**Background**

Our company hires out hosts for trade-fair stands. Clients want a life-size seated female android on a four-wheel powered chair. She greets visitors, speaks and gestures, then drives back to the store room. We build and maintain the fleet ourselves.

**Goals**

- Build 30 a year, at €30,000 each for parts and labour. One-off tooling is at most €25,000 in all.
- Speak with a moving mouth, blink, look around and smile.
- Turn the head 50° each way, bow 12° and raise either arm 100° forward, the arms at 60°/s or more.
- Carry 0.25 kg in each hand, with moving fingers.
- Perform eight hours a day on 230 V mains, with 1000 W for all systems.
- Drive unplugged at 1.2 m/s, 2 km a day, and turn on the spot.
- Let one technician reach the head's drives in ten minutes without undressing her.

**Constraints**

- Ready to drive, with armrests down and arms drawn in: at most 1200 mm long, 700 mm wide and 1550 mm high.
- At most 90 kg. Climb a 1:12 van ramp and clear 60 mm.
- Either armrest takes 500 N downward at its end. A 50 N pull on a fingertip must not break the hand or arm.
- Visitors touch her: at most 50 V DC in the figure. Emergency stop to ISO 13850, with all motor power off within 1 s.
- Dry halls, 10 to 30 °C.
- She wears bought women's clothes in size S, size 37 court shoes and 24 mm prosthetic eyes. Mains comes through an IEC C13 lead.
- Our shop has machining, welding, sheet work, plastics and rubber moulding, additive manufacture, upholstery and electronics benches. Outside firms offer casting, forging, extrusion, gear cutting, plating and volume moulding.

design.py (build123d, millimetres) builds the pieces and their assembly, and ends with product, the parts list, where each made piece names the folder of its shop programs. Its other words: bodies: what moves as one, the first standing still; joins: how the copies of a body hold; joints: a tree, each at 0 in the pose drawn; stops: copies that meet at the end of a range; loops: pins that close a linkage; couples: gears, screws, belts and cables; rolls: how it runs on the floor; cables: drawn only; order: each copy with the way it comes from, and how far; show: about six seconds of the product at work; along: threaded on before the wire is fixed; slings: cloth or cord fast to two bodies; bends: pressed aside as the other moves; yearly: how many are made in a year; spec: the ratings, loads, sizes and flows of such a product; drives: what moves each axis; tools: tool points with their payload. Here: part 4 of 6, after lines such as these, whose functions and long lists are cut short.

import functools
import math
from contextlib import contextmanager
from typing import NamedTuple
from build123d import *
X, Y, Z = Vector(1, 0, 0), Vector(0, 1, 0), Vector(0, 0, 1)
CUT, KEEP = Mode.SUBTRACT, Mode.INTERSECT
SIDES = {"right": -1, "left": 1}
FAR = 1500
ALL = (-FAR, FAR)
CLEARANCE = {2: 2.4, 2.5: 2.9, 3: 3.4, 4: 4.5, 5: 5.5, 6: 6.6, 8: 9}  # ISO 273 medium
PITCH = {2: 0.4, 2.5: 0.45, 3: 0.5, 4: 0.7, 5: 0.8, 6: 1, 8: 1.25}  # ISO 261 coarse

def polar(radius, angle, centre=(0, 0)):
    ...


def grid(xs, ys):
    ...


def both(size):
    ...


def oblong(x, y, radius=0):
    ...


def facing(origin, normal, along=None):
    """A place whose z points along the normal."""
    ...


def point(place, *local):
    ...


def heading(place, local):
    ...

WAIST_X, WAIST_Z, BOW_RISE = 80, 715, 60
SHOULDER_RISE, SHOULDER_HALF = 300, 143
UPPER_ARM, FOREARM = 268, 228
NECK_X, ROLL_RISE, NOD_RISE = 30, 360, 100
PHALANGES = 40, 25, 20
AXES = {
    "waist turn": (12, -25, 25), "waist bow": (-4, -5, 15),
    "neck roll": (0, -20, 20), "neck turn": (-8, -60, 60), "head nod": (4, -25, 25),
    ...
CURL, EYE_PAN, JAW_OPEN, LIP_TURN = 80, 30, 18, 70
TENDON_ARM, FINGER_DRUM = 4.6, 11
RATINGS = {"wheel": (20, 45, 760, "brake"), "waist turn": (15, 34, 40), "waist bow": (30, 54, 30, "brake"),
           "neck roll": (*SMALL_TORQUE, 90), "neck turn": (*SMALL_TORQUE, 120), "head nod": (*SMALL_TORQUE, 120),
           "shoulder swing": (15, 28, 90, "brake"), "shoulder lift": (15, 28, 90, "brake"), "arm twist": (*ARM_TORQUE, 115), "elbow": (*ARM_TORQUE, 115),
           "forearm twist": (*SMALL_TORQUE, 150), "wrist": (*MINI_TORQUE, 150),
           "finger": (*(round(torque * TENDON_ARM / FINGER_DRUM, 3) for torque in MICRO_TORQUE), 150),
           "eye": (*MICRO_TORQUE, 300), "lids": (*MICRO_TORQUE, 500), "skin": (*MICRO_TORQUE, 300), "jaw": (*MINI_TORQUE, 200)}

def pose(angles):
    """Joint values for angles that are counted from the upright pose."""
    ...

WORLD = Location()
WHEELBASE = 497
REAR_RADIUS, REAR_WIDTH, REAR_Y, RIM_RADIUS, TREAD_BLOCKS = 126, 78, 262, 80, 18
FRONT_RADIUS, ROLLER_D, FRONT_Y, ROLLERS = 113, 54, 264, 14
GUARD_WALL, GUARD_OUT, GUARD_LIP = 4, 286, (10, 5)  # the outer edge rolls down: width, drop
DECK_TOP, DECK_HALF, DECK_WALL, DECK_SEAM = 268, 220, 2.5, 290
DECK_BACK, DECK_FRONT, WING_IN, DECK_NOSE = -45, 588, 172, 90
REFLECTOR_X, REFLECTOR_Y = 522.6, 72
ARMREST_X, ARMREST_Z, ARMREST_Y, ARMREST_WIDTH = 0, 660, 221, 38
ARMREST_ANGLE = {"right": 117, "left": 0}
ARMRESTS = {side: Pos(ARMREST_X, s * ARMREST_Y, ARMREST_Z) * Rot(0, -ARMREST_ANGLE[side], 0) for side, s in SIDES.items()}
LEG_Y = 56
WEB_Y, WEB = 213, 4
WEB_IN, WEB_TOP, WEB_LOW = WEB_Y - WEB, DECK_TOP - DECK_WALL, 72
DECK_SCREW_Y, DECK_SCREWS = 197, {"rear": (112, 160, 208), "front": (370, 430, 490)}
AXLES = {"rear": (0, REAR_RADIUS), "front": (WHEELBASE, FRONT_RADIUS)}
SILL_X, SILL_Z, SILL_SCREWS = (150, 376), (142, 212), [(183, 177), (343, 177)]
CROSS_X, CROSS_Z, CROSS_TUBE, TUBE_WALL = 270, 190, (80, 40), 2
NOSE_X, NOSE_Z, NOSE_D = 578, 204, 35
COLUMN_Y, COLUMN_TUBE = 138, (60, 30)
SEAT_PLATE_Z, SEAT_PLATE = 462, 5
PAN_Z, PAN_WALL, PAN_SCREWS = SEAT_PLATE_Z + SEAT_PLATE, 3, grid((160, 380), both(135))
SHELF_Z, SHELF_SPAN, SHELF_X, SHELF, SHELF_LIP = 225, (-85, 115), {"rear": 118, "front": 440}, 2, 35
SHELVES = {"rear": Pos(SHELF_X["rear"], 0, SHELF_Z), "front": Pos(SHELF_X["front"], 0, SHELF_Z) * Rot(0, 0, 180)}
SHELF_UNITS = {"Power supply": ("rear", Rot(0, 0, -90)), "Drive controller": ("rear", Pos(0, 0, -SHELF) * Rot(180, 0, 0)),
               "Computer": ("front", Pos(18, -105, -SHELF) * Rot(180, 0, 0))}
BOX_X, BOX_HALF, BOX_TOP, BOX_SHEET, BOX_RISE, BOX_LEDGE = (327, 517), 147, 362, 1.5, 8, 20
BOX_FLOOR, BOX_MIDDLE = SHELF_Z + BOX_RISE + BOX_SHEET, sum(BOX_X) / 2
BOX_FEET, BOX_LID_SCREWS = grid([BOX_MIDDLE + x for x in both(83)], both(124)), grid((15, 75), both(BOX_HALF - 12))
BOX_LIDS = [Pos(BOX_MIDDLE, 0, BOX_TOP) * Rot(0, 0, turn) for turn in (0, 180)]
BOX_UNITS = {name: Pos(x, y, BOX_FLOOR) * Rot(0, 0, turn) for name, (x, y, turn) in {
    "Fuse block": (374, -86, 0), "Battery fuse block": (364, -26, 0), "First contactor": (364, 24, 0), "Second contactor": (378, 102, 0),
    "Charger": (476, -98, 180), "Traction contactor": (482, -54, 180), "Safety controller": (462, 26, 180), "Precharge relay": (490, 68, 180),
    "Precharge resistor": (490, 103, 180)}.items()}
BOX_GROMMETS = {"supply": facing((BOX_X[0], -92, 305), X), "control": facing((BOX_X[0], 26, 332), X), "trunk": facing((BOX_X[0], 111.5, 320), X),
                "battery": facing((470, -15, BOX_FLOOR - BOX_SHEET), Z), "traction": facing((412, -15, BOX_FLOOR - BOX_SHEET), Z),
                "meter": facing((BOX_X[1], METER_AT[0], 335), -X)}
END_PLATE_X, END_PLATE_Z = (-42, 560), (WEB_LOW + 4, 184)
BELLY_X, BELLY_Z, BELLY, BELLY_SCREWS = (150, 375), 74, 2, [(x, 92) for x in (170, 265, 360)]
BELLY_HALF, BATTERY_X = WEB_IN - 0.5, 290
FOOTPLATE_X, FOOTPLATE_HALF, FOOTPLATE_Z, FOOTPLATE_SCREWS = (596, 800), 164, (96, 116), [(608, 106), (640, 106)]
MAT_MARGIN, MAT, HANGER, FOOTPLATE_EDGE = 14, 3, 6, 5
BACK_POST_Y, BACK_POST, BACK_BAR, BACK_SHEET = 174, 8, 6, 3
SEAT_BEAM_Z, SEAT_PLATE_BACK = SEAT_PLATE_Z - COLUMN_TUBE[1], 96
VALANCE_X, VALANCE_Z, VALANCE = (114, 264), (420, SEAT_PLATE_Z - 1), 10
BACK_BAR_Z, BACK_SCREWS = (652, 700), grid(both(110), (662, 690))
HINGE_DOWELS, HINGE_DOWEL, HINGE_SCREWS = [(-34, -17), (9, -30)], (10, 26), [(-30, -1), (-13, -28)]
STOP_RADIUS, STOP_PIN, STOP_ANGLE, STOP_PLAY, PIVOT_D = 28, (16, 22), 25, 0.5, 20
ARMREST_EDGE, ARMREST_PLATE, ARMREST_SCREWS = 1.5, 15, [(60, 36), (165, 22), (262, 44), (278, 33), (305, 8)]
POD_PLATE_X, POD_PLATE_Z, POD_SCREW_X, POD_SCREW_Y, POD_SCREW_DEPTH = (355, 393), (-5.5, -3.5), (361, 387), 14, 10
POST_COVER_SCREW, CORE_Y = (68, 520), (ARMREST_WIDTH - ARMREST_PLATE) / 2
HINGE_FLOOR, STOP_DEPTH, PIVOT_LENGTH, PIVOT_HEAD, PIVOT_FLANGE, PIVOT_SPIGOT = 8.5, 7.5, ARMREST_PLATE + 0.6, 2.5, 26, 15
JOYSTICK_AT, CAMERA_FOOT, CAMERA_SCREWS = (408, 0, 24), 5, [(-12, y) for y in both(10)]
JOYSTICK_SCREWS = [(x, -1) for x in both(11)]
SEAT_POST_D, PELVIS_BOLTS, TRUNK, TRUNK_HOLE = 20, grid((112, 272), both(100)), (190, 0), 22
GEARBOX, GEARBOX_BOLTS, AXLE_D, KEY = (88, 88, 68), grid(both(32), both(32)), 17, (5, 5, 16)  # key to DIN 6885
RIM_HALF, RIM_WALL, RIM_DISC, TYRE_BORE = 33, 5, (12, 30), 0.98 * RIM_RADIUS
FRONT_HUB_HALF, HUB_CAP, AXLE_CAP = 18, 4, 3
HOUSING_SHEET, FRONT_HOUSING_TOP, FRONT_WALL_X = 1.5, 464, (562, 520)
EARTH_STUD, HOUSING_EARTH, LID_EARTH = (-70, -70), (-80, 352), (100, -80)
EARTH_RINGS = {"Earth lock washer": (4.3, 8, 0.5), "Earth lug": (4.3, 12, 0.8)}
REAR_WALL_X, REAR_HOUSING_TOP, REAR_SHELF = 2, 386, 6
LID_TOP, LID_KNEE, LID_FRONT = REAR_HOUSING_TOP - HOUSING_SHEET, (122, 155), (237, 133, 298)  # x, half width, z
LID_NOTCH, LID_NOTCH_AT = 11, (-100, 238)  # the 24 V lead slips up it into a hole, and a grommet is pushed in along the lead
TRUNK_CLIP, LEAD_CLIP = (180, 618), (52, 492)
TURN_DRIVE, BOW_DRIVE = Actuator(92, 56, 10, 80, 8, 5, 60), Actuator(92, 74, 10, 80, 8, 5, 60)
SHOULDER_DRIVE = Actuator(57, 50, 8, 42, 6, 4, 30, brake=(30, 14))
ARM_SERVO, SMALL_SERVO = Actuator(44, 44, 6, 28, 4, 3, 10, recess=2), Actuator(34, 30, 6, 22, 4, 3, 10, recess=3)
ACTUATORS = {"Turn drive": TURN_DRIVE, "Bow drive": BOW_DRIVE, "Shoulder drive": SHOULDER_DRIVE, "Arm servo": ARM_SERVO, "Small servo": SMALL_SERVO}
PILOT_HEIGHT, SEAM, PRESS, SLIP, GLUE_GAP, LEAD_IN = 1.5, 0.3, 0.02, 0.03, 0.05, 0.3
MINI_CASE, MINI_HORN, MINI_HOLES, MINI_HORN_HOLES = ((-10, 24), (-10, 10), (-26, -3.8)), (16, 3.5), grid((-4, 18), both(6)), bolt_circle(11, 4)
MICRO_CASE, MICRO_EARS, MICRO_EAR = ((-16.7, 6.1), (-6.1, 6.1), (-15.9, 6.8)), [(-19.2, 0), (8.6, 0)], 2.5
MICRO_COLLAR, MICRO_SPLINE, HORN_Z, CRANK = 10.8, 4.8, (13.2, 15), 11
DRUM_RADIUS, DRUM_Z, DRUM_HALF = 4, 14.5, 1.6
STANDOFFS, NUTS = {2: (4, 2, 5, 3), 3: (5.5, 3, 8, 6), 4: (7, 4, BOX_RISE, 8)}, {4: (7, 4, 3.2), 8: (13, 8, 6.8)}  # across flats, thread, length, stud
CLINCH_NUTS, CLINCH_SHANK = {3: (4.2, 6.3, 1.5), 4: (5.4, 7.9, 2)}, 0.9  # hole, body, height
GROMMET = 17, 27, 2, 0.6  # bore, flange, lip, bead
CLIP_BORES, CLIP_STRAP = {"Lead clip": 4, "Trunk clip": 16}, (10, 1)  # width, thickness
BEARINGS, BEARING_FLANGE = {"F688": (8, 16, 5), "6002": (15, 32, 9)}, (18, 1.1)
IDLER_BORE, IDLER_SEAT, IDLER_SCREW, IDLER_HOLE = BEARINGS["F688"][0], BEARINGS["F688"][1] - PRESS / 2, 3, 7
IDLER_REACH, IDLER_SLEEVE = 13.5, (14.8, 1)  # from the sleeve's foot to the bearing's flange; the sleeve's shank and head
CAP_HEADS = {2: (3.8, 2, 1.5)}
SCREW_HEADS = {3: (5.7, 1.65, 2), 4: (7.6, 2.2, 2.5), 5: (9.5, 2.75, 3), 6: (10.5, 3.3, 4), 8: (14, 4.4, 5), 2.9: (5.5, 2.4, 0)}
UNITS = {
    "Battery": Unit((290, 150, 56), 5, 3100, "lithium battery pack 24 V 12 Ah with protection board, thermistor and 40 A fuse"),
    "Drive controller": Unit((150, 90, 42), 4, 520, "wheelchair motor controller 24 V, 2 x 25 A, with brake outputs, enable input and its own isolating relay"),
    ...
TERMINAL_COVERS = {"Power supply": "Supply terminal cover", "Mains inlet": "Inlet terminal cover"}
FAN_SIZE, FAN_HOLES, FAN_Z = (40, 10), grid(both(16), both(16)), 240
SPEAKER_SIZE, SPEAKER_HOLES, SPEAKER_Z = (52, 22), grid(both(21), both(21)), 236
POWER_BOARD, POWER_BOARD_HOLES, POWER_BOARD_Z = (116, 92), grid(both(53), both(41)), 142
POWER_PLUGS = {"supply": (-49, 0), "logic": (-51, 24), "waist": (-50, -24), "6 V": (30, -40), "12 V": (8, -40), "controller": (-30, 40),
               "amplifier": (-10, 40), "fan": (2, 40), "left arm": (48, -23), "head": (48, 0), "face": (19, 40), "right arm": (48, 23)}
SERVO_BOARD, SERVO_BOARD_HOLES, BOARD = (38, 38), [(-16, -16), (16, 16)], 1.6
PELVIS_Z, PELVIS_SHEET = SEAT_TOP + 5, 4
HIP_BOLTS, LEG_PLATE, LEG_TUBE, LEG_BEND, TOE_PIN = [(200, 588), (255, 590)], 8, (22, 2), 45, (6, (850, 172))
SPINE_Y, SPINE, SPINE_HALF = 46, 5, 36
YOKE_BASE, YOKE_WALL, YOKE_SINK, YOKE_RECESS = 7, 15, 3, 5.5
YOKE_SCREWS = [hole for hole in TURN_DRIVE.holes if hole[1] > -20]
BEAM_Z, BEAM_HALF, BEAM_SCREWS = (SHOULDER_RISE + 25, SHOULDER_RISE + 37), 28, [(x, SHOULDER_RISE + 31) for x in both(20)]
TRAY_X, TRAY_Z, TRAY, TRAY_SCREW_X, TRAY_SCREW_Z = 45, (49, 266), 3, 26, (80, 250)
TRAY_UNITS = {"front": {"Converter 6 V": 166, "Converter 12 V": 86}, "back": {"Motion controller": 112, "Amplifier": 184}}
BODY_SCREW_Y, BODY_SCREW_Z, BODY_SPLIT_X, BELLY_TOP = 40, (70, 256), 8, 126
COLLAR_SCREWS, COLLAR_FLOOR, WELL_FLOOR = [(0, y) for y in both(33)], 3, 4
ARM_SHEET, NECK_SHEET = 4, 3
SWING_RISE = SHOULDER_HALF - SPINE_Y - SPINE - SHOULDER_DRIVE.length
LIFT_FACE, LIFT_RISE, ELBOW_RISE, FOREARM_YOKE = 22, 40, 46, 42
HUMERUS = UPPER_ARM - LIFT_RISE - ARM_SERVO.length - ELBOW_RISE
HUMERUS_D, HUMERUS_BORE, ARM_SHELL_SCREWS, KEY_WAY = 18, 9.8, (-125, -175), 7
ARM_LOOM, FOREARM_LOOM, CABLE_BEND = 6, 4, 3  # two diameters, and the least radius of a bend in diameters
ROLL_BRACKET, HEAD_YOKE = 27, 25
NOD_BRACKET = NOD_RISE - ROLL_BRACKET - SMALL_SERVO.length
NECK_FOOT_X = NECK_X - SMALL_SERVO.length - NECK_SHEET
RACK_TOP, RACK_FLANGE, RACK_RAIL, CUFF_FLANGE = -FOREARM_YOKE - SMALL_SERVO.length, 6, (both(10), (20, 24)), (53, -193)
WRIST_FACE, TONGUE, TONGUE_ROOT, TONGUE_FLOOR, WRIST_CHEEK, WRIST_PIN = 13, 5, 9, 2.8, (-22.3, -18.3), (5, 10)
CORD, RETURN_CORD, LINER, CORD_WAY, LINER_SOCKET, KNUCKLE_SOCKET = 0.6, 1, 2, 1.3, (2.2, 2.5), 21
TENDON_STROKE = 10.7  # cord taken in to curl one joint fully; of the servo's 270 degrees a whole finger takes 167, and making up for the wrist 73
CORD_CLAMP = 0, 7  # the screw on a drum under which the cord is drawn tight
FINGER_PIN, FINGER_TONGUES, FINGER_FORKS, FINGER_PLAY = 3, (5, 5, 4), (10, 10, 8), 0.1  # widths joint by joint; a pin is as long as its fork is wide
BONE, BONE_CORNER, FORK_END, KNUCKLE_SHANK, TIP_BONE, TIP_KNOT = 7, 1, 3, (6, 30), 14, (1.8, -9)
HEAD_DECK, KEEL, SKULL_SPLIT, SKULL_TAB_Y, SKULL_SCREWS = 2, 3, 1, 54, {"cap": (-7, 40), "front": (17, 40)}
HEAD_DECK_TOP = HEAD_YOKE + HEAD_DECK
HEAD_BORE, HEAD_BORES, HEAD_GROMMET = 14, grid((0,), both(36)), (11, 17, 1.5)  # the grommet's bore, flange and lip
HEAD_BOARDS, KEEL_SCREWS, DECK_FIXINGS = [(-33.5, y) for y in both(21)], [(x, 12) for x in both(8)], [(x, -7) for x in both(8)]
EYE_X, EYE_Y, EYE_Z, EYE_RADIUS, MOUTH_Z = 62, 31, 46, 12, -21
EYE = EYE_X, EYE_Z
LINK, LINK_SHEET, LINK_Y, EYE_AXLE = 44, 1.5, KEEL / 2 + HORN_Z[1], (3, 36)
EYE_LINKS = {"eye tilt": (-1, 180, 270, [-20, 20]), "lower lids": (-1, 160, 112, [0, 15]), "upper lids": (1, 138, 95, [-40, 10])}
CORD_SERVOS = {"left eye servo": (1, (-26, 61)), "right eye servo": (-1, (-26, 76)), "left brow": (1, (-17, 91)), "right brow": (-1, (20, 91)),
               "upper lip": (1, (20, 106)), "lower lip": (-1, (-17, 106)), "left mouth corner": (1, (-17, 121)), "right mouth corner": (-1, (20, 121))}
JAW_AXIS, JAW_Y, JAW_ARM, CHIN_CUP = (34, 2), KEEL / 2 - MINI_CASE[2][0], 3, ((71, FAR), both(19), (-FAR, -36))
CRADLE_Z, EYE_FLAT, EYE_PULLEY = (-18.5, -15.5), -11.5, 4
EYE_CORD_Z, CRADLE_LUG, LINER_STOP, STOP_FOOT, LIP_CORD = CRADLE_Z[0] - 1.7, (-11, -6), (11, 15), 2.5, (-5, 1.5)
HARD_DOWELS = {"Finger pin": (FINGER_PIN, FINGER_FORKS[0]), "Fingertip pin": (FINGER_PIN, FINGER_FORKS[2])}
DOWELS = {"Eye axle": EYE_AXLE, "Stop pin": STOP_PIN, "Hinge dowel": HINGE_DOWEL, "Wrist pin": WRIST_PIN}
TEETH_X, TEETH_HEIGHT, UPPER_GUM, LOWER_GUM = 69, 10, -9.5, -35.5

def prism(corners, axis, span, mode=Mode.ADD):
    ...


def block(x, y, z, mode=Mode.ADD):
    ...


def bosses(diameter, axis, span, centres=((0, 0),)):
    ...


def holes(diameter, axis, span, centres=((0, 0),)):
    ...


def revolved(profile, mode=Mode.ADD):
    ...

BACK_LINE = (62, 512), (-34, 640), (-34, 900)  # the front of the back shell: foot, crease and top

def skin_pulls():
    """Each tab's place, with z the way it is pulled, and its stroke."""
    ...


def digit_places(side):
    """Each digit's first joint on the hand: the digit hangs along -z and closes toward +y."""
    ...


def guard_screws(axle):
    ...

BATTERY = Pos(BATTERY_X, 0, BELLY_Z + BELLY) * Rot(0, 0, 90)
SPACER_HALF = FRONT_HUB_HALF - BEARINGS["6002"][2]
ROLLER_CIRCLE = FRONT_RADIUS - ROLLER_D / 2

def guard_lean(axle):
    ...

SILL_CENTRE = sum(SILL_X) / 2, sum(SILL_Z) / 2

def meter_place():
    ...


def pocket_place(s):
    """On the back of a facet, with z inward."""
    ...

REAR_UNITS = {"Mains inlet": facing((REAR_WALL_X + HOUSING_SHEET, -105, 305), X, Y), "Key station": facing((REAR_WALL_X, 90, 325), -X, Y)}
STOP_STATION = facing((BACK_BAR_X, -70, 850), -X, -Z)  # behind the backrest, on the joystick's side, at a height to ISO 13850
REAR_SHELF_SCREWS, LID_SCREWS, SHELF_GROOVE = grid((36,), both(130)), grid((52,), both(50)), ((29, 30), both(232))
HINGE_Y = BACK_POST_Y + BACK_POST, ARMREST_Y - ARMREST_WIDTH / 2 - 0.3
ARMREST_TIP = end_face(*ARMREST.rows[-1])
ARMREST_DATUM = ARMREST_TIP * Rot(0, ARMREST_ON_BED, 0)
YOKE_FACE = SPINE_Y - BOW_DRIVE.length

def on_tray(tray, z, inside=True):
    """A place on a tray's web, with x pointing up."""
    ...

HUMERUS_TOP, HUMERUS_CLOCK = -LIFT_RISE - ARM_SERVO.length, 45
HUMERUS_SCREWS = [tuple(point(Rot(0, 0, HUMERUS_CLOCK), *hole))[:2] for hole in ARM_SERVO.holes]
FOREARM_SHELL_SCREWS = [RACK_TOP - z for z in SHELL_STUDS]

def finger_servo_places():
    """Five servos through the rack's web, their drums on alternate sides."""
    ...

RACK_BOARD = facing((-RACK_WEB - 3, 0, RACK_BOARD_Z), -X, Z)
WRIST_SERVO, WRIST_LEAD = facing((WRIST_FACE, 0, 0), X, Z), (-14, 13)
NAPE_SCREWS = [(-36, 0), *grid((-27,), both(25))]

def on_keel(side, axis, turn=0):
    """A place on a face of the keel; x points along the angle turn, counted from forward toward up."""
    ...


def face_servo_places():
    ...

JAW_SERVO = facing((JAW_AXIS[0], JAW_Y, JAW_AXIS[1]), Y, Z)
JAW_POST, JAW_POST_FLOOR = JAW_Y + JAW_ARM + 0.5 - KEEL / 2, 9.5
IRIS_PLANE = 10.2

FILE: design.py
def make_iris():
    with BuildPart() as iris:
        Sphere(EYE_RADIUS, rotation=(0, 0, 180))
        block((IRIS_PLANE, FAR), ALL, ALL, KEEP)
    return iris.part


def make_screw(size, length, cap=False):
    """ISO 4762 cap head, ISO 7380 button head, or the pan head of a tapping screw."""
    head, height, key = (CAP_HEADS if cap else SCREW_HEADS)[size]
    crown = [(head / 2, height)] if cap else [(head / 2, height / 5), (0.43 * head, 0.65 * height), (0.28 * head, height)]
    tip = [(0.38 * size, -length), (size / 2, 0.12 * size - length)] if key else [(0.1 * size, -length), (size / 2, 0.8 * size - length)]
    with BuildPart() as screw:
        revolved([(0, -length), *tip, (size / 2, 0), (head / 2, 0), *crown, (0, height)])
        with BuildSketch(Plane.XY.offset(height)):
            if key:
                RegularPolygon(key / 2, 6, major_radius=False)
            else:
                Rectangle(0.5 * head, 0.5)
                Rectangle(0.5, 0.5 * head)
        extrude(amount=-0.6 * height, mode=CUT)
    return screw.part


def make_hexagon(flats, thread, length, stud=0):
    """A nut or standoff."""
    with BuildPart() as nut:
        with BuildSketch():
            RegularPolygon(flats / 2, 6, major_radius=False)
        extrude(amount=length)
        holes(thread, "z", (0.5 * bool(stud), length))
        if stud:
            bosses(thread, "z", (-stud, 0))
    return nut.part


def make_clinch_nut(thread):
    shank, body, height = CLINCH_NUTS[thread]
    with BuildPart() as nut:
        bosses(body, "z", (0, height))
        bosses(shank, "z", (-CLINCH_SHANK, 0))
        holes(thread, "z", ALL)
    return nut.part

def make_grommet():
    """Its flange lies on the seat pan, and its bead snaps through."""
    (bore, flange, lip, bead), waist = GROMMET, TRUNK_HOLE / 2
    with BuildPart() as grommet:
        revolved([(bore / 2, lip, 0.8), (flange / 2, lip, 0.8), (flange / 2, 0), (waist, 0), (waist, -PAN_WALL), (waist + bead, -PAN_WALL),
                  (waist - bead, -PAN_WALL - lip), (bore / 2, -PAN_WALL - lip, 0.8)])
    return grommet.part


def make_panel_grommet(hole, sheet, bore, flange, lip):
    """The sheet sits in its groove."""
    with BuildPart() as grommet:
        revolved([(bore / 2, lip), (flange / 2 - lip / 2, lip), (flange / 2, lip / 2), (flange / 2, 0), (hole / 2, 0), (hole / 2, -sheet), (flange / 2, -sheet),
                  (flange / 2, -sheet - lip / 2), (flange / 2 - lip / 2, -sheet - lip), (bore / 2, -sheet - lip)])
    return grommet.part


def clip_eye(name):
    """Where a P-clip holds its cable, as (y, z) from the screw's hole."""
    radius = CLIP_BORES[name] / 2 + CLIP_STRAP[1]
    return radius + 6, radius


def make_clip(name):
    (width, strap), (reach, radius) = CLIP_STRAP, clip_eye(name)
    with BuildPart() as clip:
        prism(oblong(both(width / 2), (-width / 2, reach)), "z", (0, 2 * strap))
        bosses(2 * radius, "x", both(width / 2), [(reach, radius)])
        holes(CLIP_BORES[name], "x", ALL, [(reach, radius)])
        holes(CLEARANCE[4], "z", ALL)
    return clip.part


def make_ring(bore, outside, width):
    """A washer, a spacer or a bearing's ring."""
    with BuildPart() as ring:
        bosses(outside, "z", (0, width))
        holes(bore, "z", ALL)
    return ring.part


def make_dowel(name):
    diameter, length = (DOWELS | HARD_DOWELS)[name]
    with BuildPart() as dowel:
        bosses(diameter, "z", (0, length))
        chamfer(dowel.edges().filter_by(GeomType.CIRCLE), diameter / 10)
    return dowel.part


def make_bearing(number, ring):
    bore, outside, width = BEARINGS[number]
    race = bore + 0.32 * (outside - bore)
    with BuildPart() as bearing:
        add(make_ring(bore, race, width) if ring == "inner" else make_ring(race + 0.1, outside, width))
        if ring == "outer" and number.startswith("F"):
            add(Pos(0, 0, width - BEARING_FLANGE[1]) * make_ring(race + 0.1, *BEARING_FLANGE))
    return bearing.part


# ---------------------------------------------------------------- links, copies and the order of assembly

PLACES, BODIES, ORDER = {}, {}, []
JOINS, JOINTS, STOPS, LOOPS, COUPLES, DRIVES, SLINGS, BENDS, TOOLS, WHEELS = ([] for _ in range(10))
BENCHES = [ORDER]


def put(copies, way=None, travel=0, **words):
    BENCHES[-1].append({"put": copies, **({"from": way, "travel": travel} if way else {}), **words})


@contextmanager
def group(name, way=None, travel=0, **words):
    """What is fitted inside it is built aside and goes in as one."""
    BENCHES.append([])
    yield
    ORDER.append({"group": name, "steps": BENCHES.pop()})
    put(["@" + name], way, travel, **words)


class Link(NamedTuple):
    """A body, and a frame on it in which places and directions are given."""
    body: str
    place: Location = WORLD

    def at(self, local):
        return Link(self.body, self.place * local)

    def copy(self, piece, **joins):
        PLACES.setdefault(piece, []).append(self.place)
        name = f"{piece}-{len(PLACES[piece])}"
        BODIES.setdefault(self.body, []).append(name)
        for kind, others in joins.items():
            JOINS.extend([name, other, kind] for other in ([others] if isinstance(others, str) else others))
        return name

    def fit(self, piece, way=None, travel=40, **joins):
        name = self.copy(piece, **joins)
        put([name], way and heading(self.place, way), travel)
        return name

    def screws(self, size, length, way, face, spots=((0, 0),), travel=0, locked=False):
        """Screws whose heads look along way and bear on the plane at face; spots are given as for holes."""
        k = [abs(v) for v in way].index(1)
        piece = f"Screw M{size}x{length}" + ", thread lock" * locked if size in PITCH else f"Tapping screw {size}x{length}"
        names = [self.at(facing((*spot[:k], face, *spot[k:]), way)).copy(piece) for spot in spots]
        put(names, heading(self.place, way), travel or length + 1)

    def clinch_nuts(self, size, way, face, spots, sheet, *beyond):
        """beyond: the further moves of nuts that come from inside a box."""
        k = [abs(v) for v in way].index(1)
        put([self.at(facing((*spot[:k], face, *spot[k:]), way)).copy(f"Clinch nut M{size}", press=sheet) for spot in spots],
            path=[heading(self.place, move) for move in (way * 5, *beyond)])

    def hinge(self, name, body, axis, span=None, **words):
        JOINTS.append({"name": name, "type": "hinge", "on": self.body, "moves": body, "at": self.place.position, "axis": heading(self.place, axis),
                       **({"range": span} if span else {}), **words})
        return Link(body, self.place)

    def axis(self, name, body, axis):
        drawn, low, high = AXES[name]
        return self.hinge(name, body, axis, [low - drawn, high - drawn]).at(Location((0, 0, 0), axis, drawn))

    def spot(self, *local):
        return self.body, point(self.place, *local)


FRAME = Link("frame")


def drive(joint, by, rating=None):
    rated, peak, speed, *brake = RATINGS[rating or joint.removeprefix("left ").removeprefix("right ")]
    DRIVES.append({"joint": joint, "by": by, "rated": rated, "peak": peak, "speed": speed, "brake": bool(brake)})


def fit_actuator(joint, piece, case, output, sheet, length):
    """A round drive, screwed by its back to a wall of that thickness."""
    size, pair = ACTUATORS[piece], [case.copy(piece), output.copy(f"{piece} output")]
    put(pair, heading(case.place, Z), 30)
    case.screws(size.thread, length, -Z, -size.length - sheet, size.holes, locked=True)
    drive(joint, pair)


def fit_bearing(number, place, housing, shaft, seat, way):
    inner = Link(shaft, place).copy(f"Bearing {number} inner")
    put([Link(housing, place).copy(f"Bearing {number} outer", press=seat), inner], heading(place, way), 15)
    return inner


def fit_idler_bearing(idler, housing, seat):
    """It is pressed in from outside up to its flange; idler lies at the sleeve's foot."""
    fit_bearing("F688", idler.place * Pos(0, 0, IDLER_REACH + BEARING_FLANGE[1] - BEARINGS["F688"][2]), housing, idler.body, seat, Z)


def fit_idler_sleeve(idler):
    """It slides through the bearing and the bracket into the drive's back, and so lines the bearing up with the output."""
    idler.fit("Idler sleeve", Z, 18)
    idler.screws(IDLER_SCREW, 20, Z, sum(IDLER_SLEEVE), locked=True)


def fit_micro_servo(link, output, body, screw, ears=MICRO_EARS):
    pair = [link.copy("Micro servo"), Link(body, output[1]).copy(output[0])]
    put(pair, heading(link.place, Z), 20)
    link.screws(*screw, Z, MICRO_EAR, ears, travel=30)
    return pair


# ---------------------------------------------------------------- building the chair


def build_chassis():
    right = FRAME.fit("Right chassis side")
    cross = FRAME.at(facing((CROSS_X, -WEB_IN, CROSS_Z), Y)).fit("Cross tube", Z, weld=right)
    nose = FRAME.at(facing((NOSE_X, -WEB_IN, NOSE_Z), Y)).fit("Nose tube", Z, weld=right)
    plates = [FRAME.at(Pos(x, 0, 0)).fit("End plate", Y, weld=right) for x in END_PLATE_X]
    plates += [FRAME.at(place).fit("Equipment shelf", heading(place.inverse(), Y), weld=right) for place in SHELVES.values()]
    FRAME.fit("Left chassis side", Y, weld=[cross, nose, *plates])
    for s in both(1):
        FRAME.at(Pos(0, s * (FOOTPLATE_HALF + HANGER / 2), 0)).fit("Footplate hanger", -Z, weld=nose)
    columns = [FRAME.at(Pos(CROSS_X, y, CROSS_Z + CROSS_TUBE[1] / 2)).fit("Seat column", Z, weld=cross) for y in both(COLUMN_Y)]
    beam = FRAME.at(facing((CROSS_X, -BACK_POST_Y, SEAT_BEAM_Z + COLUMN_TUBE[1] / 2), Y)).fit("Seat beam", Z, weld=columns)
    seat = FRAME.fit("Seat plate", Z, weld=beam)
    posts = [FRAME.at(Pos(0, s * (BACK_POST_Y + BACK_POST / 2), 0)).fit("Back post", Y * s, weld=[seat, beam]) for s in both(1)]
    FRAME.fit("Back bar", -X, weld=posts)
    put([FRAME.at(Pos(*spot, PAN_Z)).copy("Seat spacer") for spot in PELVIS_BOLTS], Z, 20)
    FRAME.screws(8, 20, -Z, SEAT_PLATE_Z, PELVIS_BOLTS, travel=2 * COLUMN_TUBE[1], locked=True)


def fit_unit(name, link, sheet, length, rise=0):
    """What goes on from above comes from the height rise."""
    upright = heading(link.place, Z).Z > 0
    put([link.copy(piece) for piece in (name, TERMINAL_COVERS.get(name)) if piece], heading(link.place, Z), max(rise * upright, 30))
    link.screws(UNITS[name].thread, length, -Z, -sheet, UNITS[name].holes, rise * (not upright))


def fit_earth_stud(stud, sheet, rise=10):
    """The coat is masked under the washer, so that the lug meets bare metal."""
    nut = stud.at(facing((0, 0, -sheet), -Z))
    for name, (*_, thickness) in EARTH_RINGS.items():
        stud.fit(name, Z, rise)
        stud = stud.at(Pos(0, 0, thickness))
    stud.screws(4, 8, Z, 0, travel=rise)
    nut.fit("Nut M4", Z, 10)


def build_switchgear():
    """It is wired on the bench, and goes in over the front shelf's lip with its leads hanging out."""
    with group("switchgear", path=[Z * (SHELF_LIP + 10), X * 320]):
        box = FRAME.fit("Switchgear box")
        for s in both(1):
            out = Y * (-s * BOX_LEDGE), Z * (BOX_TOP - SHELF_Z)
            FRAME.clinch_nuts(4, Z, BOX_FLOOR, [spot for spot in BOX_FEET if s * spot[1] > 0], box, *out)
            for place in BOX_LIDS:
                FRAME.at(place).clinch_nuts(4, -Z, -BOX_SHEET, [spot for spot in BOX_LID_SCREWS if s * spot[1] > 0], box, *out)
        put([FRAME.at(facing((*spot, BOX_FLOOR - BOX_SHEET), -Z)).copy("Standoff M4") for spot in BOX_FEET], -Z, 12)
        for place in BOX_GROMMETS.values():
            FRAME.at(place * Rot(180, 0, 0)).fit("Box grommet", Z, 10, snap=box)
        for name, place in BOX_UNITS.items():
            fit_unit(name, FRAME.at(place), BOX_SHEET, 8, BOX_TOP - SHELF_Z)
        for place in BOX_LIDS:
            FRAME.at(place).fit("Switchgear lid", Z, 15)
            FRAME.at(place).screws(4, 8, Z, BOX_SHEET, BOX_LID_SCREWS)
    FRAME.screws(4, 8, -Z, SHELF_Z - SHELF, BOX_FEET)


def build_base():
    fit_earth_stud(FRAME.at(SHELVES["rear"] * Pos(*EARTH_STUD)), SHELF, 2 * SHELF_LIP)
    for name, (shelf, place) in SHELF_UNITS.items():
        fit_unit(name, FRAME.at(SHELVES[shelf] * place), SHELF, 8, 2 * SHELF_LIP)
    build_switchgear()
    shafts = {}
    for side, s in SIDES.items():
        FRAME.at(facing((SILL_CENTRE[0], s * WEB_Y, SILL_CENTRE[1]), Y * s)).fit("Sill", Z)
        FRAME.screws(2.9, 13, Y * -s, s * WEB_IN, SILL_SCREWS)
        motor = FRAME.at(facing((0, s * WEB_IN, REAR_RADIUS), Y * s))
        shafts[side] = motor.hinge(f"{side} wheel", f"{side} wheel", Z * s)
        pair = [motor.copy("Gearmotor"), shafts[side].copy("Gearmotor shaft")]
        put(pair, path=[Y * (-90 * s), Z * -150])
        motor.screws(6, 12, Z, WEB, GEARBOX_BOLTS, locked=True)
        drive(f"{side} wheel", pair)
        axle = FRAME.at(facing((WHEELBASE, s * WEB_Y, FRONT_RADIUS), Y * s))
        axle.fit("Front axle", Z)
        axle.screws(8, 20, -Z, -WEB, locked=True)
    with group("belly", path=[Z * -70, Y * 520]):  # to change the battery it is let down and drawn out to the left, where the plug appears
        tray = FRAME.fit("Belly tray")
        for s in both(1):
            FRAME.clinch_nuts(4, Y * -s, s * (BELLY_HALF - BELLY), BELLY_SCREWS, tray)
        fit_unit("Battery", FRAME.at(BATTERY), BELLY, 10)
    plate = FRAME.fit("Footplate", X, 80)
    FRAME.fit("Foot mat", Z, glue=plate)
    for side, s in SIDES.items():
        FRAME.screws(4, 10, Y * s, s * WEB_Y, BELLY_SCREWS, locked=True)
        FRAME.screws(6, 16, Y * s, s * (FOOTPLATE_HALF + HANGER), FOOTPLATE_SCREWS, locked=True)
        for end in AXLES:
            put([FRAME.copy(f"{side.title()} {end} deck")], path=[Z * 125, Y * (260 * s)])
        FRAME.at(Pos(REFLECTOR_X, s * REFLECTOR_Y, DECK_TOP - DECK_NOSE)).fit("Reflector", Z, glue=f"{side.title()} front deck-1")
        for end, (x, z) in AXLES.items():
            FRAME.at(Pos(x, 0, z) * Rot(0, guard_lean(end), 0)).fit(f"{side.title()} {end} guard", Y * s)
            FRAME.screws(4, 8, Y * s, s * (WEB_Y + GUARD_WALL), guard_screws(end))
        build_rear_wheel(side, shafts[side])
        build_front_wheel(side, s)
    with group("front housing", X, 260):
        housing = FRAME.fit("Front housing")
        for s in both(1):
            FRAME.at(pocket_place(s)).fit("Facet pocket", Z, 15, glue=housing)
    FRAME.at(meter_place()).fit("Panel meter", Z, snap=housing)
    with group("rear housing", path=[Z * 62, X * -300]):
        FRAME.fit("Rear housing")
        with group("mains lid", -Z, 130):
            lid = FRAME.fit("Mains lid")
            FRAME.clinch_nuts(4, -Z, LID_TOP - HOUSING_SHEET, REAR_SHELF_SCREWS + LID_SCREWS, lid)
        FRAME.screws(4, 8, Z, REAR_HOUSING_TOP, LID_SCREWS)
        fit_earth_stud(FRAME.at(facing((REAR_WALL_X + HOUSING_SHEET, *HOUSING_EARTH), X)), HOUSING_SHEET)
        for name, place in REAR_UNITS.items():
            fit_unit(name, FRAME.at(place), HOUSING_SHEET, 8)
        fit_earth_stud(FRAME.at(facing((*LID_EARTH, LID_TOP - HOUSING_SHEET), -Z)), HOUSING_SHEET)
    FRAME.screws(4, 8, Z, DECK_TOP + HOUSING_SHEET, grid(sum(DECK_SCREWS.values(), ()), both(DECK_SCREW_Y)))
    FRAME.at(facing((LID_FRONT[0], *LID_NOTCH_AT), X)).fit("Box grommet", Z, 10, snap=lid)
    put([FRAME.copy("Rear shelf")], path=[Z * 5, X * -100])
    FRAME.screws(4, 14, Z, REAR_HOUSING_TOP + REAR_SHELF, REAR_SHELF_SCREWS)


def build_rear_wheel(side, shaft):
    shaft.fit("Wheel key", X, 10)
    wheel = shaft.at(Pos(0, 0, REAR_Y - WEB_IN))
    with group(f"{side} rear wheel", heading(wheel.place, Z), 90):
        tyre = wheel.fit("Rear tyre", Z, 80, press=wheel.fit("Rear rim"))
    wheel.at(Pos(0, 0, RIM_DISC[1])).fit("Hub cap", Z)
    wheel.screws(8, 16, Z, RIM_DISC[1] + HUB_CAP, locked=True)
    WHEELS.append([f"{side} wheel", tyre])


def build_front_wheel(side, s):
    hub = FRAME.at(facing((WHEELBASE, s * FRONT_Y, FRONT_RADIUS), Y * s))
    wheel = hub.hinge(f"{side} front wheel", f"{side} front wheel", Z * s).at(Rot(0, 0, 90))
    with group(f"{side} front wheel", Y * s, 60):
        body = wheel.copy("Front wheel")
        rollers = [wheel.at(Rot(0, 0, k * 360 / ROLLERS) * facing((ROLLER_CIRCLE, 0, 0), Y)).copy("Front roller") for k in range(ROLLERS)]
        put([body, *rollers])
        for way in both(1):
            fit_bearing("6002", hub.place * facing((0, 0, way * FRONT_HUB_HALF), Z * -way), wheel.body, "frame", body, -Z)
            if way < 0:
                hub.at(Pos(0, 0, -SPACER_HALF)).fit("Bearing spacer", Z)
    hub.at(Pos(0, 0, FRONT_HUB_HALF)).fit("Axle cap", Z)
    hub.screws(6, 16, Z, FRONT_HUB_HALF + AXLE_CAP, locked=True)
    WHEELS.append([f"{side} front wheel", *rollers])


def clip_on(spot, y):
    """A P-clip's place on an inner face at y: its cable runs upright behind the screw."""
    s = math.copysign(1, y)
    return FRAME.at(facing((spot[0], y, spot[1]), Y * -s, Z * s))


def fit_clip(name, link):
    link.fit(name, Z, 15)
    link.screws(4, 6, Z, 2 * CLIP_STRAP[1])


def build_seat():
    pan = FRAME.fit("Seat pan", Z, 100)
    FRAME.screws(5, 8, Z, PAN_Z + PAN_WALL, PAN_SCREWS)
    FRAME.at(Pos(*TRUNK, PAN_Z + PAN_WALL)).fit("Grommet", Z, 15, snap=pan)
    FRAME.fit("Seat cushion", Z, 100, glue=pan)


def build_backrest():
    for y in both(BACK_POST_Y):
        fit_clip("Lead clip", clip_on(LEAD_CLIP, y))
    shell = FRAME.fit("Back shell", X + Z, 200)
    fit_unit("Stop station", FRAME.at(STOP_STATION), BACK_SHEET, 8)
    FRAME.at(STOP_STATION * Pos(0, 0, UNITS["Stop station"].size[2])).fit("Stop button", Z)
    FRAME.screws(5, 8, X, BACK_LINE[1][0], BACK_SCREWS)
    FRAME.fit("Back cushion", X + Z, 200, glue=shell)


ARM_CLEAR = {"right": {"waist turn": 12, "right shoulder swing": 40, "right shoulder lift": 8, "right arm twist": -10},
             "left": {"waist turn": -22, "left shoulder swing": 40, "left shoulder lift": 16, "left elbow": 80}}


def build_armrest(side, s, post):
    FRAME.at(facing((sum(VALANCE_X) / 2, s * HINGE_Y[0], sum(VALANCE_Z) / 2), Y * s)).fit("Valance", Z, glue=post)
    FRAME.fit(f"{side.title()} post cover", Y * s, glue=post)
    FRAME.screws(4, 10, Y * s, s * (HINGE_Y[0] + WELL_FLOOR), [POST_COVER_SCREW])
    pivot, name = FRAME.at(Pos(ARMREST_X, 0, ARMREST_Z)), f"{side} armrest"
    with group(f"{side} hinge", Y * s, 30):
        hinge = pivot.fit(f"{side.title()} hinge block")
        for x, z in HINGE_DOWELS:
            pivot.at(facing((x, s * BACK_POST_Y, z), Y * s)).fit("Hinge dowel", -Z, 25, press=hinge)
    pivot.screws(6, 16, Y * s, s * (HINGE_Y[0] + HINGE_FLOOR), HINGE_SCREWS, locked=True)
    span = [end - ARMREST_ANGLE[side] for end in (0, ARMREST_ANGLE["right"])]
    rest = FRAME.at(ARMRESTS[side]).hinge(name, name, -Y, span, after=pose(ARM_CLEAR[side]))
    face = -s * ARMREST_WIDTH / 2
    with group(name, Y * s, 30):
        core = rest.at(Pos(0, face + s * ARMREST_PLATE / 2, 0)).fit(f"{side.title()} armrest core")
        x, z = polar(STOP_RADIUS, STOP_ANGLE)
        stop = rest.at(facing((x, face + s * ARMREST_PLATE, z), Y * -s)).fit("Stop pin", Z, press=core)
    pivot.at(facing((0, s * HINGE_Y[1], 0), Y * s)).fit("Pivot sleeve", Z)
    pivot.screws(8, 45, Y * s, s * (HINGE_Y[1] + PIVOT_LENGTH + PIVOT_HEAD), locked=True)
    tip = rest.at(ARMREST_TIP)
    rest.at(ARMREST_DATUM).fit(f"{side.title()} armrest", Y * -s)
    rest.screws(2.9, 25, Y * -s, face, ARMREST_SCREWS)
    STOPS.extend({"joint": name, "at": end, "between": [stop, hinge]} for end in span)
    if side == "right":
        put([tip.copy("Control pod")], heading(rest.place, X), 120)
        rest.fit("Pod plate", -Z)
        rest.screws(3, 16, -Z, POD_PLATE_Z[0], grid(POD_SCREW_X, (POD_SCREW_Y,)))
        rest.screws(2.9, 9.5, -Z, POD_PLATE_Z[0], grid(POD_SCREW_X, (-POD_SCREW_Y,)))
        rest.at(Pos(*JOYSTICK_AT)).fit("Joystick", Z, 60)
        rest.at(Pos(*JOYSTICK_AT)).screws(3, 8, -Z, -WELL_FLOOR, JOYSTICK_SCREWS, travel=30)
    else:
        tip.fit("Camera", Z)
        tip.screws(2.9, 13, Z, CAMERA_FOOT, CAMERA_SCREWS)
    return rest


# ---------------------------------------------------------------- building the figure


def build_waist():
    base = FRAME.at(Pos(WAIST_X, 0, WAIST_Z))
    waist = base.axis("waist turn", "waist", Z)
    pivot = waist.at(Pos(0, 0, BOW_RISE))
    chest = pivot.axis("waist bow", "chest", Y)
    FRAME.fit("Pelvis")
    fit_clip("Trunk clip", clip_on(TRUNK_CLIP, PELVIS_SHEET - LEG_Y))
    fit_actuator("waist turn", "Turn drive", base, waist, PELVIS_SHEET, 12)
    output, back = facing((0, SPINE_Y, 0), Y), YOKE_FACE - YOKE_WALL
    waist.fit("Waist yoke", Z)
    waist.screws(5, 16, Z, YOKE_BASE, YOKE_SCREWS, locked=True)
    fit_actuator("waist bow", "Bow drive", pivot.at(output), chest.at(output), YOKE_WALL - YOKE_SINK, 20)
    idler, swings = pivot.at(facing((0, back + YOKE_RECESS, 0), -Y)), {}
    for side, s in SIDES.items():
        root = chest.at(Pos(0, s * SHOULDER_HALF, SHOULDER_RISE))
        swings[side] = root.axis(f"{side} shoulder swing", f"{side} shoulder", -Y)
        with group(f"{side} spine", Y * s, 30):
            plate = chest.at(Pos(0, s * (SPINE_Y + SPINE / 2), 0)).fit(f"{side.title()} spine plate")
            fit_actuator(f"{side} shoulder swing", "Shoulder drive", root.at(swing_face(s) * Rot(0, 0, 90)), swings[side].at(swing_face(s)), SPINE, 12)
            if side == "right":
                fit_idler_bearing(idler, "chest", plate)
    chest.at(output).screws(5, 12, Z, SPINE, BOW_DRIVE.holes, locked=True)
    fit_idler_sleeve(idler)
    chest.fit("Shoulder beam", Z)
    for s in both(1):
        chest.screws(5, 12, Y * s, s * (SPINE_Y + SPINE), BEAM_SCREWS, locked=True)
    return waist, chest, swings


def swing_face(s):
    return facing((0, -s * SWING_RISE, 0), Y * s, Z * -s)


def build_trays(chest):
    for tray, way in (("front", X), ("back", -X)):
        with group(f"{tray} tray", heading(chest.place, way), 40):
            chest.fit(f"{tray.title()} tray")
            for name, z in TRAY_UNITS[tray].items():
                fit_unit(name, chest.at(on_tray(tray, z)), TRAY, 8)
            if tray == "front":
                speaker, board = chest.at(on_tray(tray, SPEAKER_Z, False)), chest.at(on_tray(tray, POWER_BOARD_Z, False))
                speaker.fit("Speaker", Z)
                speaker.screws(3, 8, -Z, -TRAY, SPEAKER_HOLES)
                fit_board(board, "Power board", POWER_BOARD_HOLES, 3)
            else:
                fan = chest.at(on_tray(tray, FAN_Z))
                fan.fit("Fan", Z)
                fan.screws(3, 14, Z, FAN_SIZE[1], FAN_HOLES)
    for s in both(1):
        chest.screws(4, 8, Y * s, s * (SPINE_Y + SPINE + TRAY), grid(both(TRAY_SCREW_X), TRAY_SCREW_Z))


def fit_board(link, piece, spots, thread):
    height = STANDOFFS[thread][2]
    put([link.at(Pos(*spot)).copy(f"Standoff M{thread}") for spot in spots], heading(link.place, Z), 10)
    link.at(Pos(0, 0, height)).fit(piece, Z, 10)
    link.screws(thread, 2 * thread + 1 - thread % 2, Z, height + BOARD, spots)


def build_arm(side, s, swing):
    bracket = swing.at(swing_face(s))
    bracket.fit("Swing bracket", Z)
    bracket.screws(4, 10, Z, ARM_SHEET, SHOULDER_DRIVE.holes, locked=True)
    lift = swing.axis(f"{side} shoulder lift", f"{side} shoulder link", X * s)
    face = lift.at(facing((LIFT_FACE, 0, 0), X, Y))
    fit_actuator(f"{side} shoulder lift", "Shoulder drive", swing.at(facing((LIFT_FACE, 0, 0), X)), face, ARM_SHEET, 12)
    upper, top = lift.axis(f"{side} arm twist", f"{side} upper arm", Z * s), facing((0, 0, HUMERUS_TOP), -Z)
    elbow = upper.at(Pos(0, 0, -UPPER_ARM))
    fore = elbow.axis(f"{side} elbow", f"{side} forearm", -Y)
    rack, end = fore.axis(f"{side} forearm twist", f"{side} rack", Z * s), facing((0, 0, RACK_TOP), -Z)
    with group(f"{side} arm", heading(lift.place, X), 80):
        lift.at(facing((0, 0, -LIFT_RISE), Z, -Y)).fit("Lift bracket")
        fit_actuator(f"{side} arm twist", "Arm servo", lift.at(top), upper.at(top * Rot(0, 0, HUMERUS_CLOCK)), ARM_SHEET, 10)
        upper.at(Pos(0, 0, HUMERUS_TOP)).fit("Humerus", -Z)
        upper.screws(3, 8, -Z, HUMERUS_TOP - ARM_SHEET, HUMERUS_SCREWS, travel=HUMERUS + 10, locked=True)
        bracket = upper.at(facing((0, 0, ELBOW_RISE - UPPER_ARM), -Z, -X))
        bracket.fit("Elbow bracket", Z)
        bracket.screws(3, 10, Z, ARM_SHEET, ARM_SERVO.holes, locked=True)
        with fork_joint(f"{side} elbow", "Arm servo", "Forearm yoke", elbow, fore, ARM_SHEET, -Z):
            fit_actuator(f"{side} forearm twist", "Small servo", fore.at(end), rack.at(end), ARM_SHEET, 10)
        holder = rack.fit("Forearm rack", -Z)
        rack.screws(3, 8, -Z, RACK_TOP - WELL_FLOOR, SMALL_SERVO.holes, travel=180, locked=True)
        hand, digits = build_hand(side, s, rack, holder)
        for link, piece, core, heights in ((upper, "Upper arm shell", HUMERUS_D, ARM_SHELL_SCREWS),
                                           (fore, "Forearm shell", SMALL_SERVO.diameter, FOREARM_SHELL_SCREWS)):
            for half in (link, link.at(Rot(0, 0, 180))):
                half.fit(piece, Y, 50)
                half.screws(3, 8, Y, core / 2 + WELL_FLOOR, [(0, z) for z in heights], travel=40)
    face.screws(4, 10, Z, ARM_SHEET, SHOULDER_DRIVE.holes, locked=True)
    return lift, upper, fore, rack, hand, digits


@contextmanager
def fork_joint(joint, servo, yoke, fixed, moving, sheet, way):
    """A servo on its bracket, and over it a yoke that runs on the output and on an idler bearing."""
    size = ACTUATORS[servo]
    output, idler = facing((0, -size.length / 2, 0), -Y), fixed.at(facing((0, size.length / 2 - size.recess, 0), Y))
    fit_actuator(joint, servo, fixed.at(output), moving.at(output), sheet, 10)
    with group(f"{joint} yoke", path=[heading(moving.place, move) for move in (Y * (-PILOT_HEIGHT - 0.2), way * 60)]):
        fit_idler_bearing(idler, moving.body, moving.fit(yoke))
        yield
    moving.at(output).screws(3, 8, Z, sheet, size.holes, locked=True)
    fit_idler_sleeve(idler)


def build_digit(name, joints, link, palm, skins):
    """A digit is pinned together on the bench from its tip to its knuckle, which is then bonded into the palm."""
    before, along, across, steps, links = link.copy("Knuckle", glue=palm), heading(link.place, Z), heading(link.place, X), [], []
    for k in joints:
        part = ("root", "middle", "tip")[k]
        joint = name if k == joints[0] else f"{name} joint {k + 1}"
        bone = link.hinge(joint, f"{name} link {k + 1}", X, [0, CURL])
        phalanx = bone.copy(f"Finger {part}")
        collar = bone.copy(f"Finger {part} collar" if k < 2 else "Finger pad", glue=phalanx)
        pin = link.at(facing((-FINGER_FORKS[k] / 2, 0, 0), X)).copy("Finger pin" if k < 2 else "Fingertip pin", press=before)
        steps += [(pin, across), (before, along), (collar, along if k < 2 else -along)]
        STOPS.append({"joint": joint, "at": 0, "between": [phalanx, before]})
        if joint != name:
            COUPLES.append({"follows": joint, "drive": name, "ratio": 1, "cable": True})
        skins.append((link, f"Finger {part} skin", [skins[-1][2][1] if links else palm, collar], bone.body))
        links.append((link, bone, k))
        link, before = bone.at(Pos(0, 0, -PHALANGES[k])), phalanx
    with group(name, -along, KNUCKLE_SHANK[1]):
        put([before])
        for copy, way in steps[::-1]:
            put([copy], way, 30)
    return links


def build_hand(side, s, rack, holder):
    wrist = rack.at(Pos(0, 0, -FOREARM))
    hand = wrist.axis(f"{side} wrist", f"{side} hand", X * -s)
    pair = [wrist.at(WRIST_SERVO).copy("Mini servo"), hand.at(WRIST_SERVO).copy("Mini servo output")]
    put(pair, heading(wrist.place, X), 40)
    wrist.at(WRIST_SERVO).screws(2, 6, -Z, MINI_CASE[2][0] - TONGUE_FLOOR, MINI_HOLES, travel=20)
    drive(f"{side} wrist", pair)
    rack.at(RACK_BOARD).fit("Servo board", Z)
    rack.at(RACK_BOARD).screws(2, 6, Z, BOARD, SERVO_BOARD_HOLES)
    servos = {}
    for digit, place in finger_servo_places().items():
        drum = rack.at(place).hinge(f"{side} {digit} drum", f"{side} {digit} drum", Z)
        servos[digit] = fit_micro_servo(rack.at(place), ("Micro servo spline", drum.place), drum.body, (2, 8))
        drum.fit("Finger drum", Z, 10)
        drum.screws(2, 5, Z, DRUM_Z + DRUM_HALF)
        drum.screws(2, 3, Z, DRUM_Z + DRUM_HALF, [CORD_CLAMP])
    skins, digits = [], {}
    with group(f"{side} hand", heading(hand.place, -Z), 40):
        palm = hand.fit(f"{side.title()} palm")
        for digit, place in digit_places(side).items():
            name, joints = f"{side} {digit}", range(digit == "thumb", 3)
            digits[digit] = build_digit(name, joints, hand.at(place), palm, skins)
            winding = -heading(finger_servo_places()[digit], Z).X * len(joints) * math.degrees(TENDON_STROKE / FINGER_DRUM)
            COUPLES.append({"follows": f"{name} drum", "drive": name, "ratio": round(winding / CURL, 2), "cable": True})
            drive(name, servos[digit], "finger")
    hand.at(WRIST_SERVO).screws(2, 8, Z, TONGUE, MINI_HORN_HOLES)
    wrist.at(facing((-WRIST_FACE, 0, 0), -X)).fit("Wrist pin", Z, 15, glue=holder)
    SLINGS.append([hand.fit(f"{side.title()} hand skin", -Z, 200, press=[palm, holder]), rack.body, hand.body])
    for link, piece, held, body in skins:
        SLINGS.append([link.fit(piece, -Z, 100, press=held), link.body, body])
    TOOLS.append({"on": palm, "at": point(hand.place, 0, -s * 9, -58), "payload_kg": 0.25})
    return hand, digits


def build_neck(chest):
    foot = chest.at(facing((NECK_FOOT_X, 0, BEAM_Z[1]), Z, Y))
    foot.fit("Neck foot", Z)
    foot.screws(3, 10, Z, NECK_SHEET, SMALL_SERVO.holes, locked=True)
    base, output = chest.at(Pos(NECK_X, 0, ROLL_RISE)), facing((-SMALL_SERVO.length / 2 - NECK_SHEET, 0, 0), X)
    roll = base.axis("neck roll", "lower neck", X)
    fit_actuator("neck roll", "Small servo", base.at(output), roll.at(output), NECK_SHEET, 10)
    turn, top = roll.axis("neck turn", "upper neck", Z), Pos(0, 0, NOD_RISE - NOD_BRACKET)
    with group("neck", heading(roll.place, X), 40):
        roll.at(facing((0, 0, ROLL_BRACKET), -Z, -Y)).fit("Roll bracket")
        fit_actuator("neck turn", "Small servo", roll.at(top), turn.at(top), NECK_SHEET, 10)
    roll.at(output).screws(3, 8, Z, NECK_SHEET, SMALL_SERVO.holes, locked=True)
    collar = chest.fit("Neck collar", Z, 120)
    chest.screws(3, 10, Z, BEAM_Z[1] + COLLAR_FLOOR, COLLAR_SCREWS)
    turn.at(top).fit("Nod bracket", Z)
    turn.at(top).screws(3, 8, Z, NECK_SHEET, SMALL_SERVO.holes, locked=True)
    pivot = turn.at(Pos(0, 0, NOD_RISE))
    head = pivot.axis("head nod", "head", Y)
    with fork_joint("head nod", "Small servo", "Head yoke", pivot, head, NECK_SHEET, Z):
        pass
    return roll, turn, head, collar

def build_eyes(head, servos, keel):
    centre = head.at(Pos(EYE_X, 0, EYE_Z))
    parts = {name: centre.hinge(name, name, -Y, span) for name, (*_, span) in EYE_LINKS.items()}
    with group("eye cradle", heading(centre.place, X), 30):
        cranks = {"eye tilt": parts["eye tilt"].fit("Eye cradle")}
        for y in both(EYE_Y):
            parts["eye tilt"].at(Pos(0, y, 0)).fit("Eye bush", Z, 8, glue=cranks["eye tilt"])
    cranks |= {name: parts[name].fit(name.capitalize(), way, 30) for name, way in (("lower lids", X), ("upper lids", X + Z * 1.2))}
    centre.at(facing((0, -EYE_AXLE[1] / 2, 0), Y)).fit("Eye axle", Z, 40, press=keel)
    for name, (side, way, turn, _) in EYE_LINKS.items():
        x, z = polar(CRANK, turn, EYE)
        pin = Link(f"{name} horn", head.place * on_keel(side, polar(LINK, way, (x, z)), way + 180) * Pos(0, 0, HORN_Z[1]))
        link = pin.hinge(f"{name} link", f"{name} link", Z)
        link.at(Pos(0, 0, 0.2)).fit("Eye link", Z, 7)
        pin.fit("Link pin", Z, 5, glue=servos[name][1])
        far = Link(name, pin.place * Pos(LINK, 0, 0))
        far.fit("Link pin", Z, 5, glue=cranks[name])
        LOOPS.append({"between": [link.body, name], "at": far.place.position, "axis": heading(far.place, Z)})
        drive(name, servos[name], "eye" if name == "eye tilt" else "lids")
    eyes = {}
    for side, s in SIDES.items():
        name = f"{side} eye"
        eyes[side] = eye = parts["eye tilt"].at(Pos(0, s * EYE_Y, 0)).hinge(name, name, Z, list(both(EYE_PAN)))
        ball = eye.copy("Eyeball")
        put([ball, eye.copy("Iris")], path=[heading(eye.place, way) for way in ((-14, s * 2, 0), (0, s * 40, 0))])
        eye.fit("Eye spindle", -Z, 15, glue=ball)
        COUPLES.append({"follows": f"{name} servo", "drive": name, "ratio": round(EYE_PULLEY / DRUM_RADIUS, 2), "cable": True})
        drive(name, servos[f"{name} servo"], "eye")
    return eyes


DRUM_TURNS = {"upper lip": LIP_TURN, "lower lip": LIP_TURN} | {name: round(math.degrees(stroke / DRUM_RADIUS)) for name, (_, stroke) in skin_pulls().items()}


def build_head(head, collar):
    jaw = head.at(Pos(JAW_AXIS[0], 0, JAW_AXIS[1])).hinge("jaw", "jaw", Y, [0, JAW_OPEN])
    jaw = Link(jaw.body, head.place)
    skin = head.fit("Neck skin", Z, 160, press=collar)  # its foot is also bonded with RTV silicone on a primer
    with group("head deck", heading(head.place, Z), 100):
        deck = head.fit("Head deck")
        for s in both(1):
            head.clinch_nuts(3, Y * -s, s * (SKULL_TAB_Y - HEAD_DECK), SKULL_SCREWS.values(), deck)
        ring = head.fit("Nape ring", -Z)
        head.screws(2.9, 9.5, Z, HEAD_DECK_TOP, NAPE_SCREWS)
        for spot in HEAD_BORES:
            head.at(Pos(*spot, HEAD_DECK_TOP)).fit("Head grommet", Z, 10, snap=deck)
        for centre in HEAD_BOARDS:
            fit_board(head.at(Pos(*centre, HEAD_DECK_TOP)), "Servo board", SERVO_BOARD_HOLES, 2)
    SLINGS.append([skin, "chest", "head"])
    BENDS.append([skin, "Roll bracket-1"])
    head.screws(3, 6, Z, HEAD_DECK_TOP, DECK_FIXINGS)
    keel = head.fit("Head keel", Z)
    head.screws(3, 8, Z, HEAD_DECK_TOP + KEEL, KEEL_SCREWS)
    servos, drums = {}, []
    for name, place in face_servo_places().items():
        link = head.at(place)
        if name in EYE_LINKS:
            side, way, turn, _ = EYE_LINKS[name]
            body = link.hinge(f"{name} horn", f"{name} horn", Z).body
            output = "Micro servo horn", head.place * on_keel(side, polar(LINK, way, EYE), turn)
        else:
            span = [0, DRUM_TURNS[name]] if name in DRUM_TURNS else None
            body, output = link.hinge(name, name, Z * (CORD_SERVOS[name][0] if name in DRUM_TURNS else 1), span).body, ("Micro servo drum", link.place)
        servos[name] = fit_micro_servo(link, output, body, (2, 5), MICRO_EARS[:1] if name in CORD_SERVOS else MICRO_EARS)
        if name in CORD_SERVOS:
            link.fit("Liner stop", Z, 20)
            link.screws(2, 8, Z, MICRO_EAR + STOP_FOOT, MICRO_EARS[1:], travel=30)
            drums.append(Link(body, link.place))
        if name in DRUM_TURNS:
            drive(name, servos[name], "skin")
    pair = [head.at(JAW_SERVO).copy("Mini servo"), jaw.at(JAW_SERVO).copy("Mini servo output")]
    put(pair, heading(head.place, Y), 40)
    head.at(JAW_SERVO).screws(2, 6, -Z, MINI_CASE[2][0] - KEEL, MINI_HOLES)
    drive("jaw", pair)
    eyes = build_eyes(head, servos, keel)
    head.at(facing((TEETH_X, 0, UPPER_GUM), -Z)).fit("Teeth", Z, glue=keel)
    with group("jaw", heading(head.place, -Z), 60):
        bone = jaw.fit("Jaw")
        jaw.at(Pos(TEETH_X - 2, 0, LOWER_GUM)).fit("Teeth", Z, glue=bone)
    jaw.at(JAW_SERVO).screws(2, 6, Z, JAW_ARM, MINI_HORN_HOLES)
    post = head.at(on_keel(-1, JAW_AXIS))
    post.fit("Jaw post", Z)
    post.screws(2, 12, Z, JAW_POST_FLOOR, travel=40, locked=True)
    skull = head.fit("Skull front", X, 110)
    fit_skull_screws(head, "front")
    # The face is only buttoned to the skull and the chin cup. With its cords let off, it rolls down over the neck and bares the eyes and the jaw
    scalp = head.fit("Scalp skin", -X, 110, press=ring, glue=skin)
    face = head.fit("Face skin", X, 120, press=[skull, bone], glue=[skin, scalp])
    SLINGS.append([face, "head", "jaw"])
    for drum in drums:  # the cords are drawn tight and clamped through the open crown
        drum.screws(2, 3, Z, DRUM_Z + DRUM_HALF)
    cap = head.fit("Skull cap", Z, 130)
    fit_skull_screws(head, "cap")
    return eyes, jaw, [cap, face]


def fit_skull_screws(head, half):
    for s in both(1):
        head.screws(3, 8, Y * s, s * (SKULL_TAB_Y + WELL_FLOOR), [SKULL_SCREWS[half]])


def build_leg(side, s):
    leg = FRAME.at(Pos(0, s * LEG_Y, 0))
    with group(f"{side} leg", X, 120):
        thigh = leg.at(Pos(0, s * LEG_PLATE / 2, 0)).fit("Thigh plate")
        tube = leg.fit("Leg tube", X, 60, weld=thigh)
        foam = [leg.fit(f"Leg foam {half} half", Y * way, glue=tube) for half, way in SIDES.items()]
        skin = leg.fit("Leg skin", X, 620, overmould=foam)
    leg.screws(8, 25, Y * s, s * LEG_PLATE, HIP_BOLTS, locked=True)
    put([leg.at(facing((x, -s * PELVIS_SHEET, z), Y * -s)).copy("Nut M8") for x, z in HIP_BOLTS], Y * -s, 15)
    return leg, skin


def build_torso_shells(chest):
    for piece, way, heights in (("Torso back", -1, BODY_SCREW_Z), ("Belly shell", 1, BODY_SCREW_Z[:1]), ("Chest shell", 1, BODY_SCREW_Z[1:])):
        chest.fit(piece, X * way, 120)
        chest.screws(3, 8, X * way, way * (TRAY_X + WELL_FLOOR), grid(both(BODY_SCREW_Y), heights), travel=100)


def dress(chest, arms):
    pads = [FRAME.fit(f"{side.title()} hip pad", Y * s, 200, glue="Pelvis-1") for side, s in SIDES.items()]
    skirt = FRAME.fit("Skirt", X, 900, glue=pads)
    SLINGS.append([chest.fit("Top", Z, 700, rests=["Chest shell-1", "Torso back-1"], sew=skirt), "frame", "chest"])
    jacket = chest.fit("Jacket", -X, 300, sew=["Top-1", skirt])
    SLINGS.append([jacket, "frame", "chest"])
    for k, (side, (_, upper, fore, *_)) in enumerate(arms.items()):
        shell, cuff = f"Upper arm shell-{2 * k + 1}", f"Forearm shell-{2 * k + 1}"
        head = upper.fit(f"{side.title()} sleeve head", -Z, 400, sew=jacket, glue=shell)
        sleeve = Link(fore.body, upper.place * Pos(0, 0, -UPPER_ARM)).fit(f"{side.title()} sleeve", -Z, 400, sew=head, glue=[shell, cuff])
        SLINGS.extend([[head, "chest", upper.body], [sleeve, upper.body, fore.body]])
        BENDS.extend([[head, f"Swing bracket-{k + 1}"], [jacket, f"Lift bracket-{k + 1}"], [sleeve, f"{side.title()} hand skin-1"]])


# ---------------------------------------------------------------- cables, tendons and cords

CABLES = []
# An arm's loom has twelve thin-wall FEP cores, one to a pin of its Micro-Fit 3.0 plug (0.75 mm2 at most): 2 x 0.75 mm2 each for 24 V and its ground,
# 2 x 0.33 each for 6 V and its ground, 0.33 for 12 V, 3 x 0.14 for CAN and data. Only the six for 6 V, ground, 12 V and data go on past the elbow, to the
# servo board's JST XH (0.33 mm2 and 3 A a pin at most). Each of the head's two boards has six such cores of its own.


def cable(diameter, *runs, finish="black rubber"):
    """Each run is a link and the points on it that the cable passes; three more numbers after a point are the cable's heading there."""
    marks = [(link, local) for link, *points in runs for local in points]
    spots = [link.spot(*local[:3]) for link, local in marks]
    legs = [(b[1] - a[1]).normalized() for a, b in zip(spots, spots[1:])]
    ways = [(heading(link.place, local[3:]) if local[3:] else a + b).normalized() for (link, local), a, b in zip(marks, legs[:1] + legs, legs + legs[-1:])]
    CABLES.append({"d": diameter, "finish": finish, "through": [[*spot, way] for spot, way in zip(spots, ways)]})


def eased(diameter, *corners):
    """The points of a cable that runs straight from corner to corner, and round each on a radius of three diameters."""
    spots, radius = [Vector(corner) for corner in corners], CABLE_BEND * diameter
    legs = [(b - a).normalized() for a, b in zip(spots, spots[1:])]
    points = [(*spots[0], *legs[0])]
    for spot, before, after in zip(spots[1:], legs, legs[1:]):
        turn, inward = before.get_angle(after), (after - before * after.dot(before)).normalized()
        centre, steps = spot - before * (radius * math.tan(math.radians(turn / 2))) + inward * radius, math.ceil(turn / 31)
        for c, s in (polar(1, turn * k / steps) for k in range(steps + 1)):
            points.append((*(centre + (before * s - inward * c) * radius), *(before * c + inward * s)))
    return [*points, (*spots[-1], *legs[-1])]


def bowden(before, lined, after):
    """A braided cord, whose middle runs lie in a PTFE liner."""
    cable(CORD, *before, *lined, *after, finish="white plastic")
    cable(LINER, *lined, finish="white plastic")


def plug(name):
    """Where a lead leaves the power board, and a point above its plug."""
    board = on_tray("front", POWER_BOARD_Z, False)
    return [tuple(point(board, *POWER_PLUGS[name], STANDOFFS[3][2] + BOARD + rise)) for rise in (0, 18)]


UNIT_PLACES = {**{name: SHELVES[shelf] * place for name, (shelf, place) in SHELF_UNITS.items()}, **BOX_UNITS, **REAR_UNITS, "Battery": BATTERY,
               "Stop station": STOP_STATION}


def terminal(name, across, *heights):
    """A lead's end on the floor of a unit's terminal recess, and its way straight up to these heights over the unit's base."""
    length, _, height = UNITS[name].size
    return [tuple(point(UNIT_PLACES[name], length / 2 - 4, across, z)) for z in (height / 2, *(heights or (height + 2, height + 8)))]
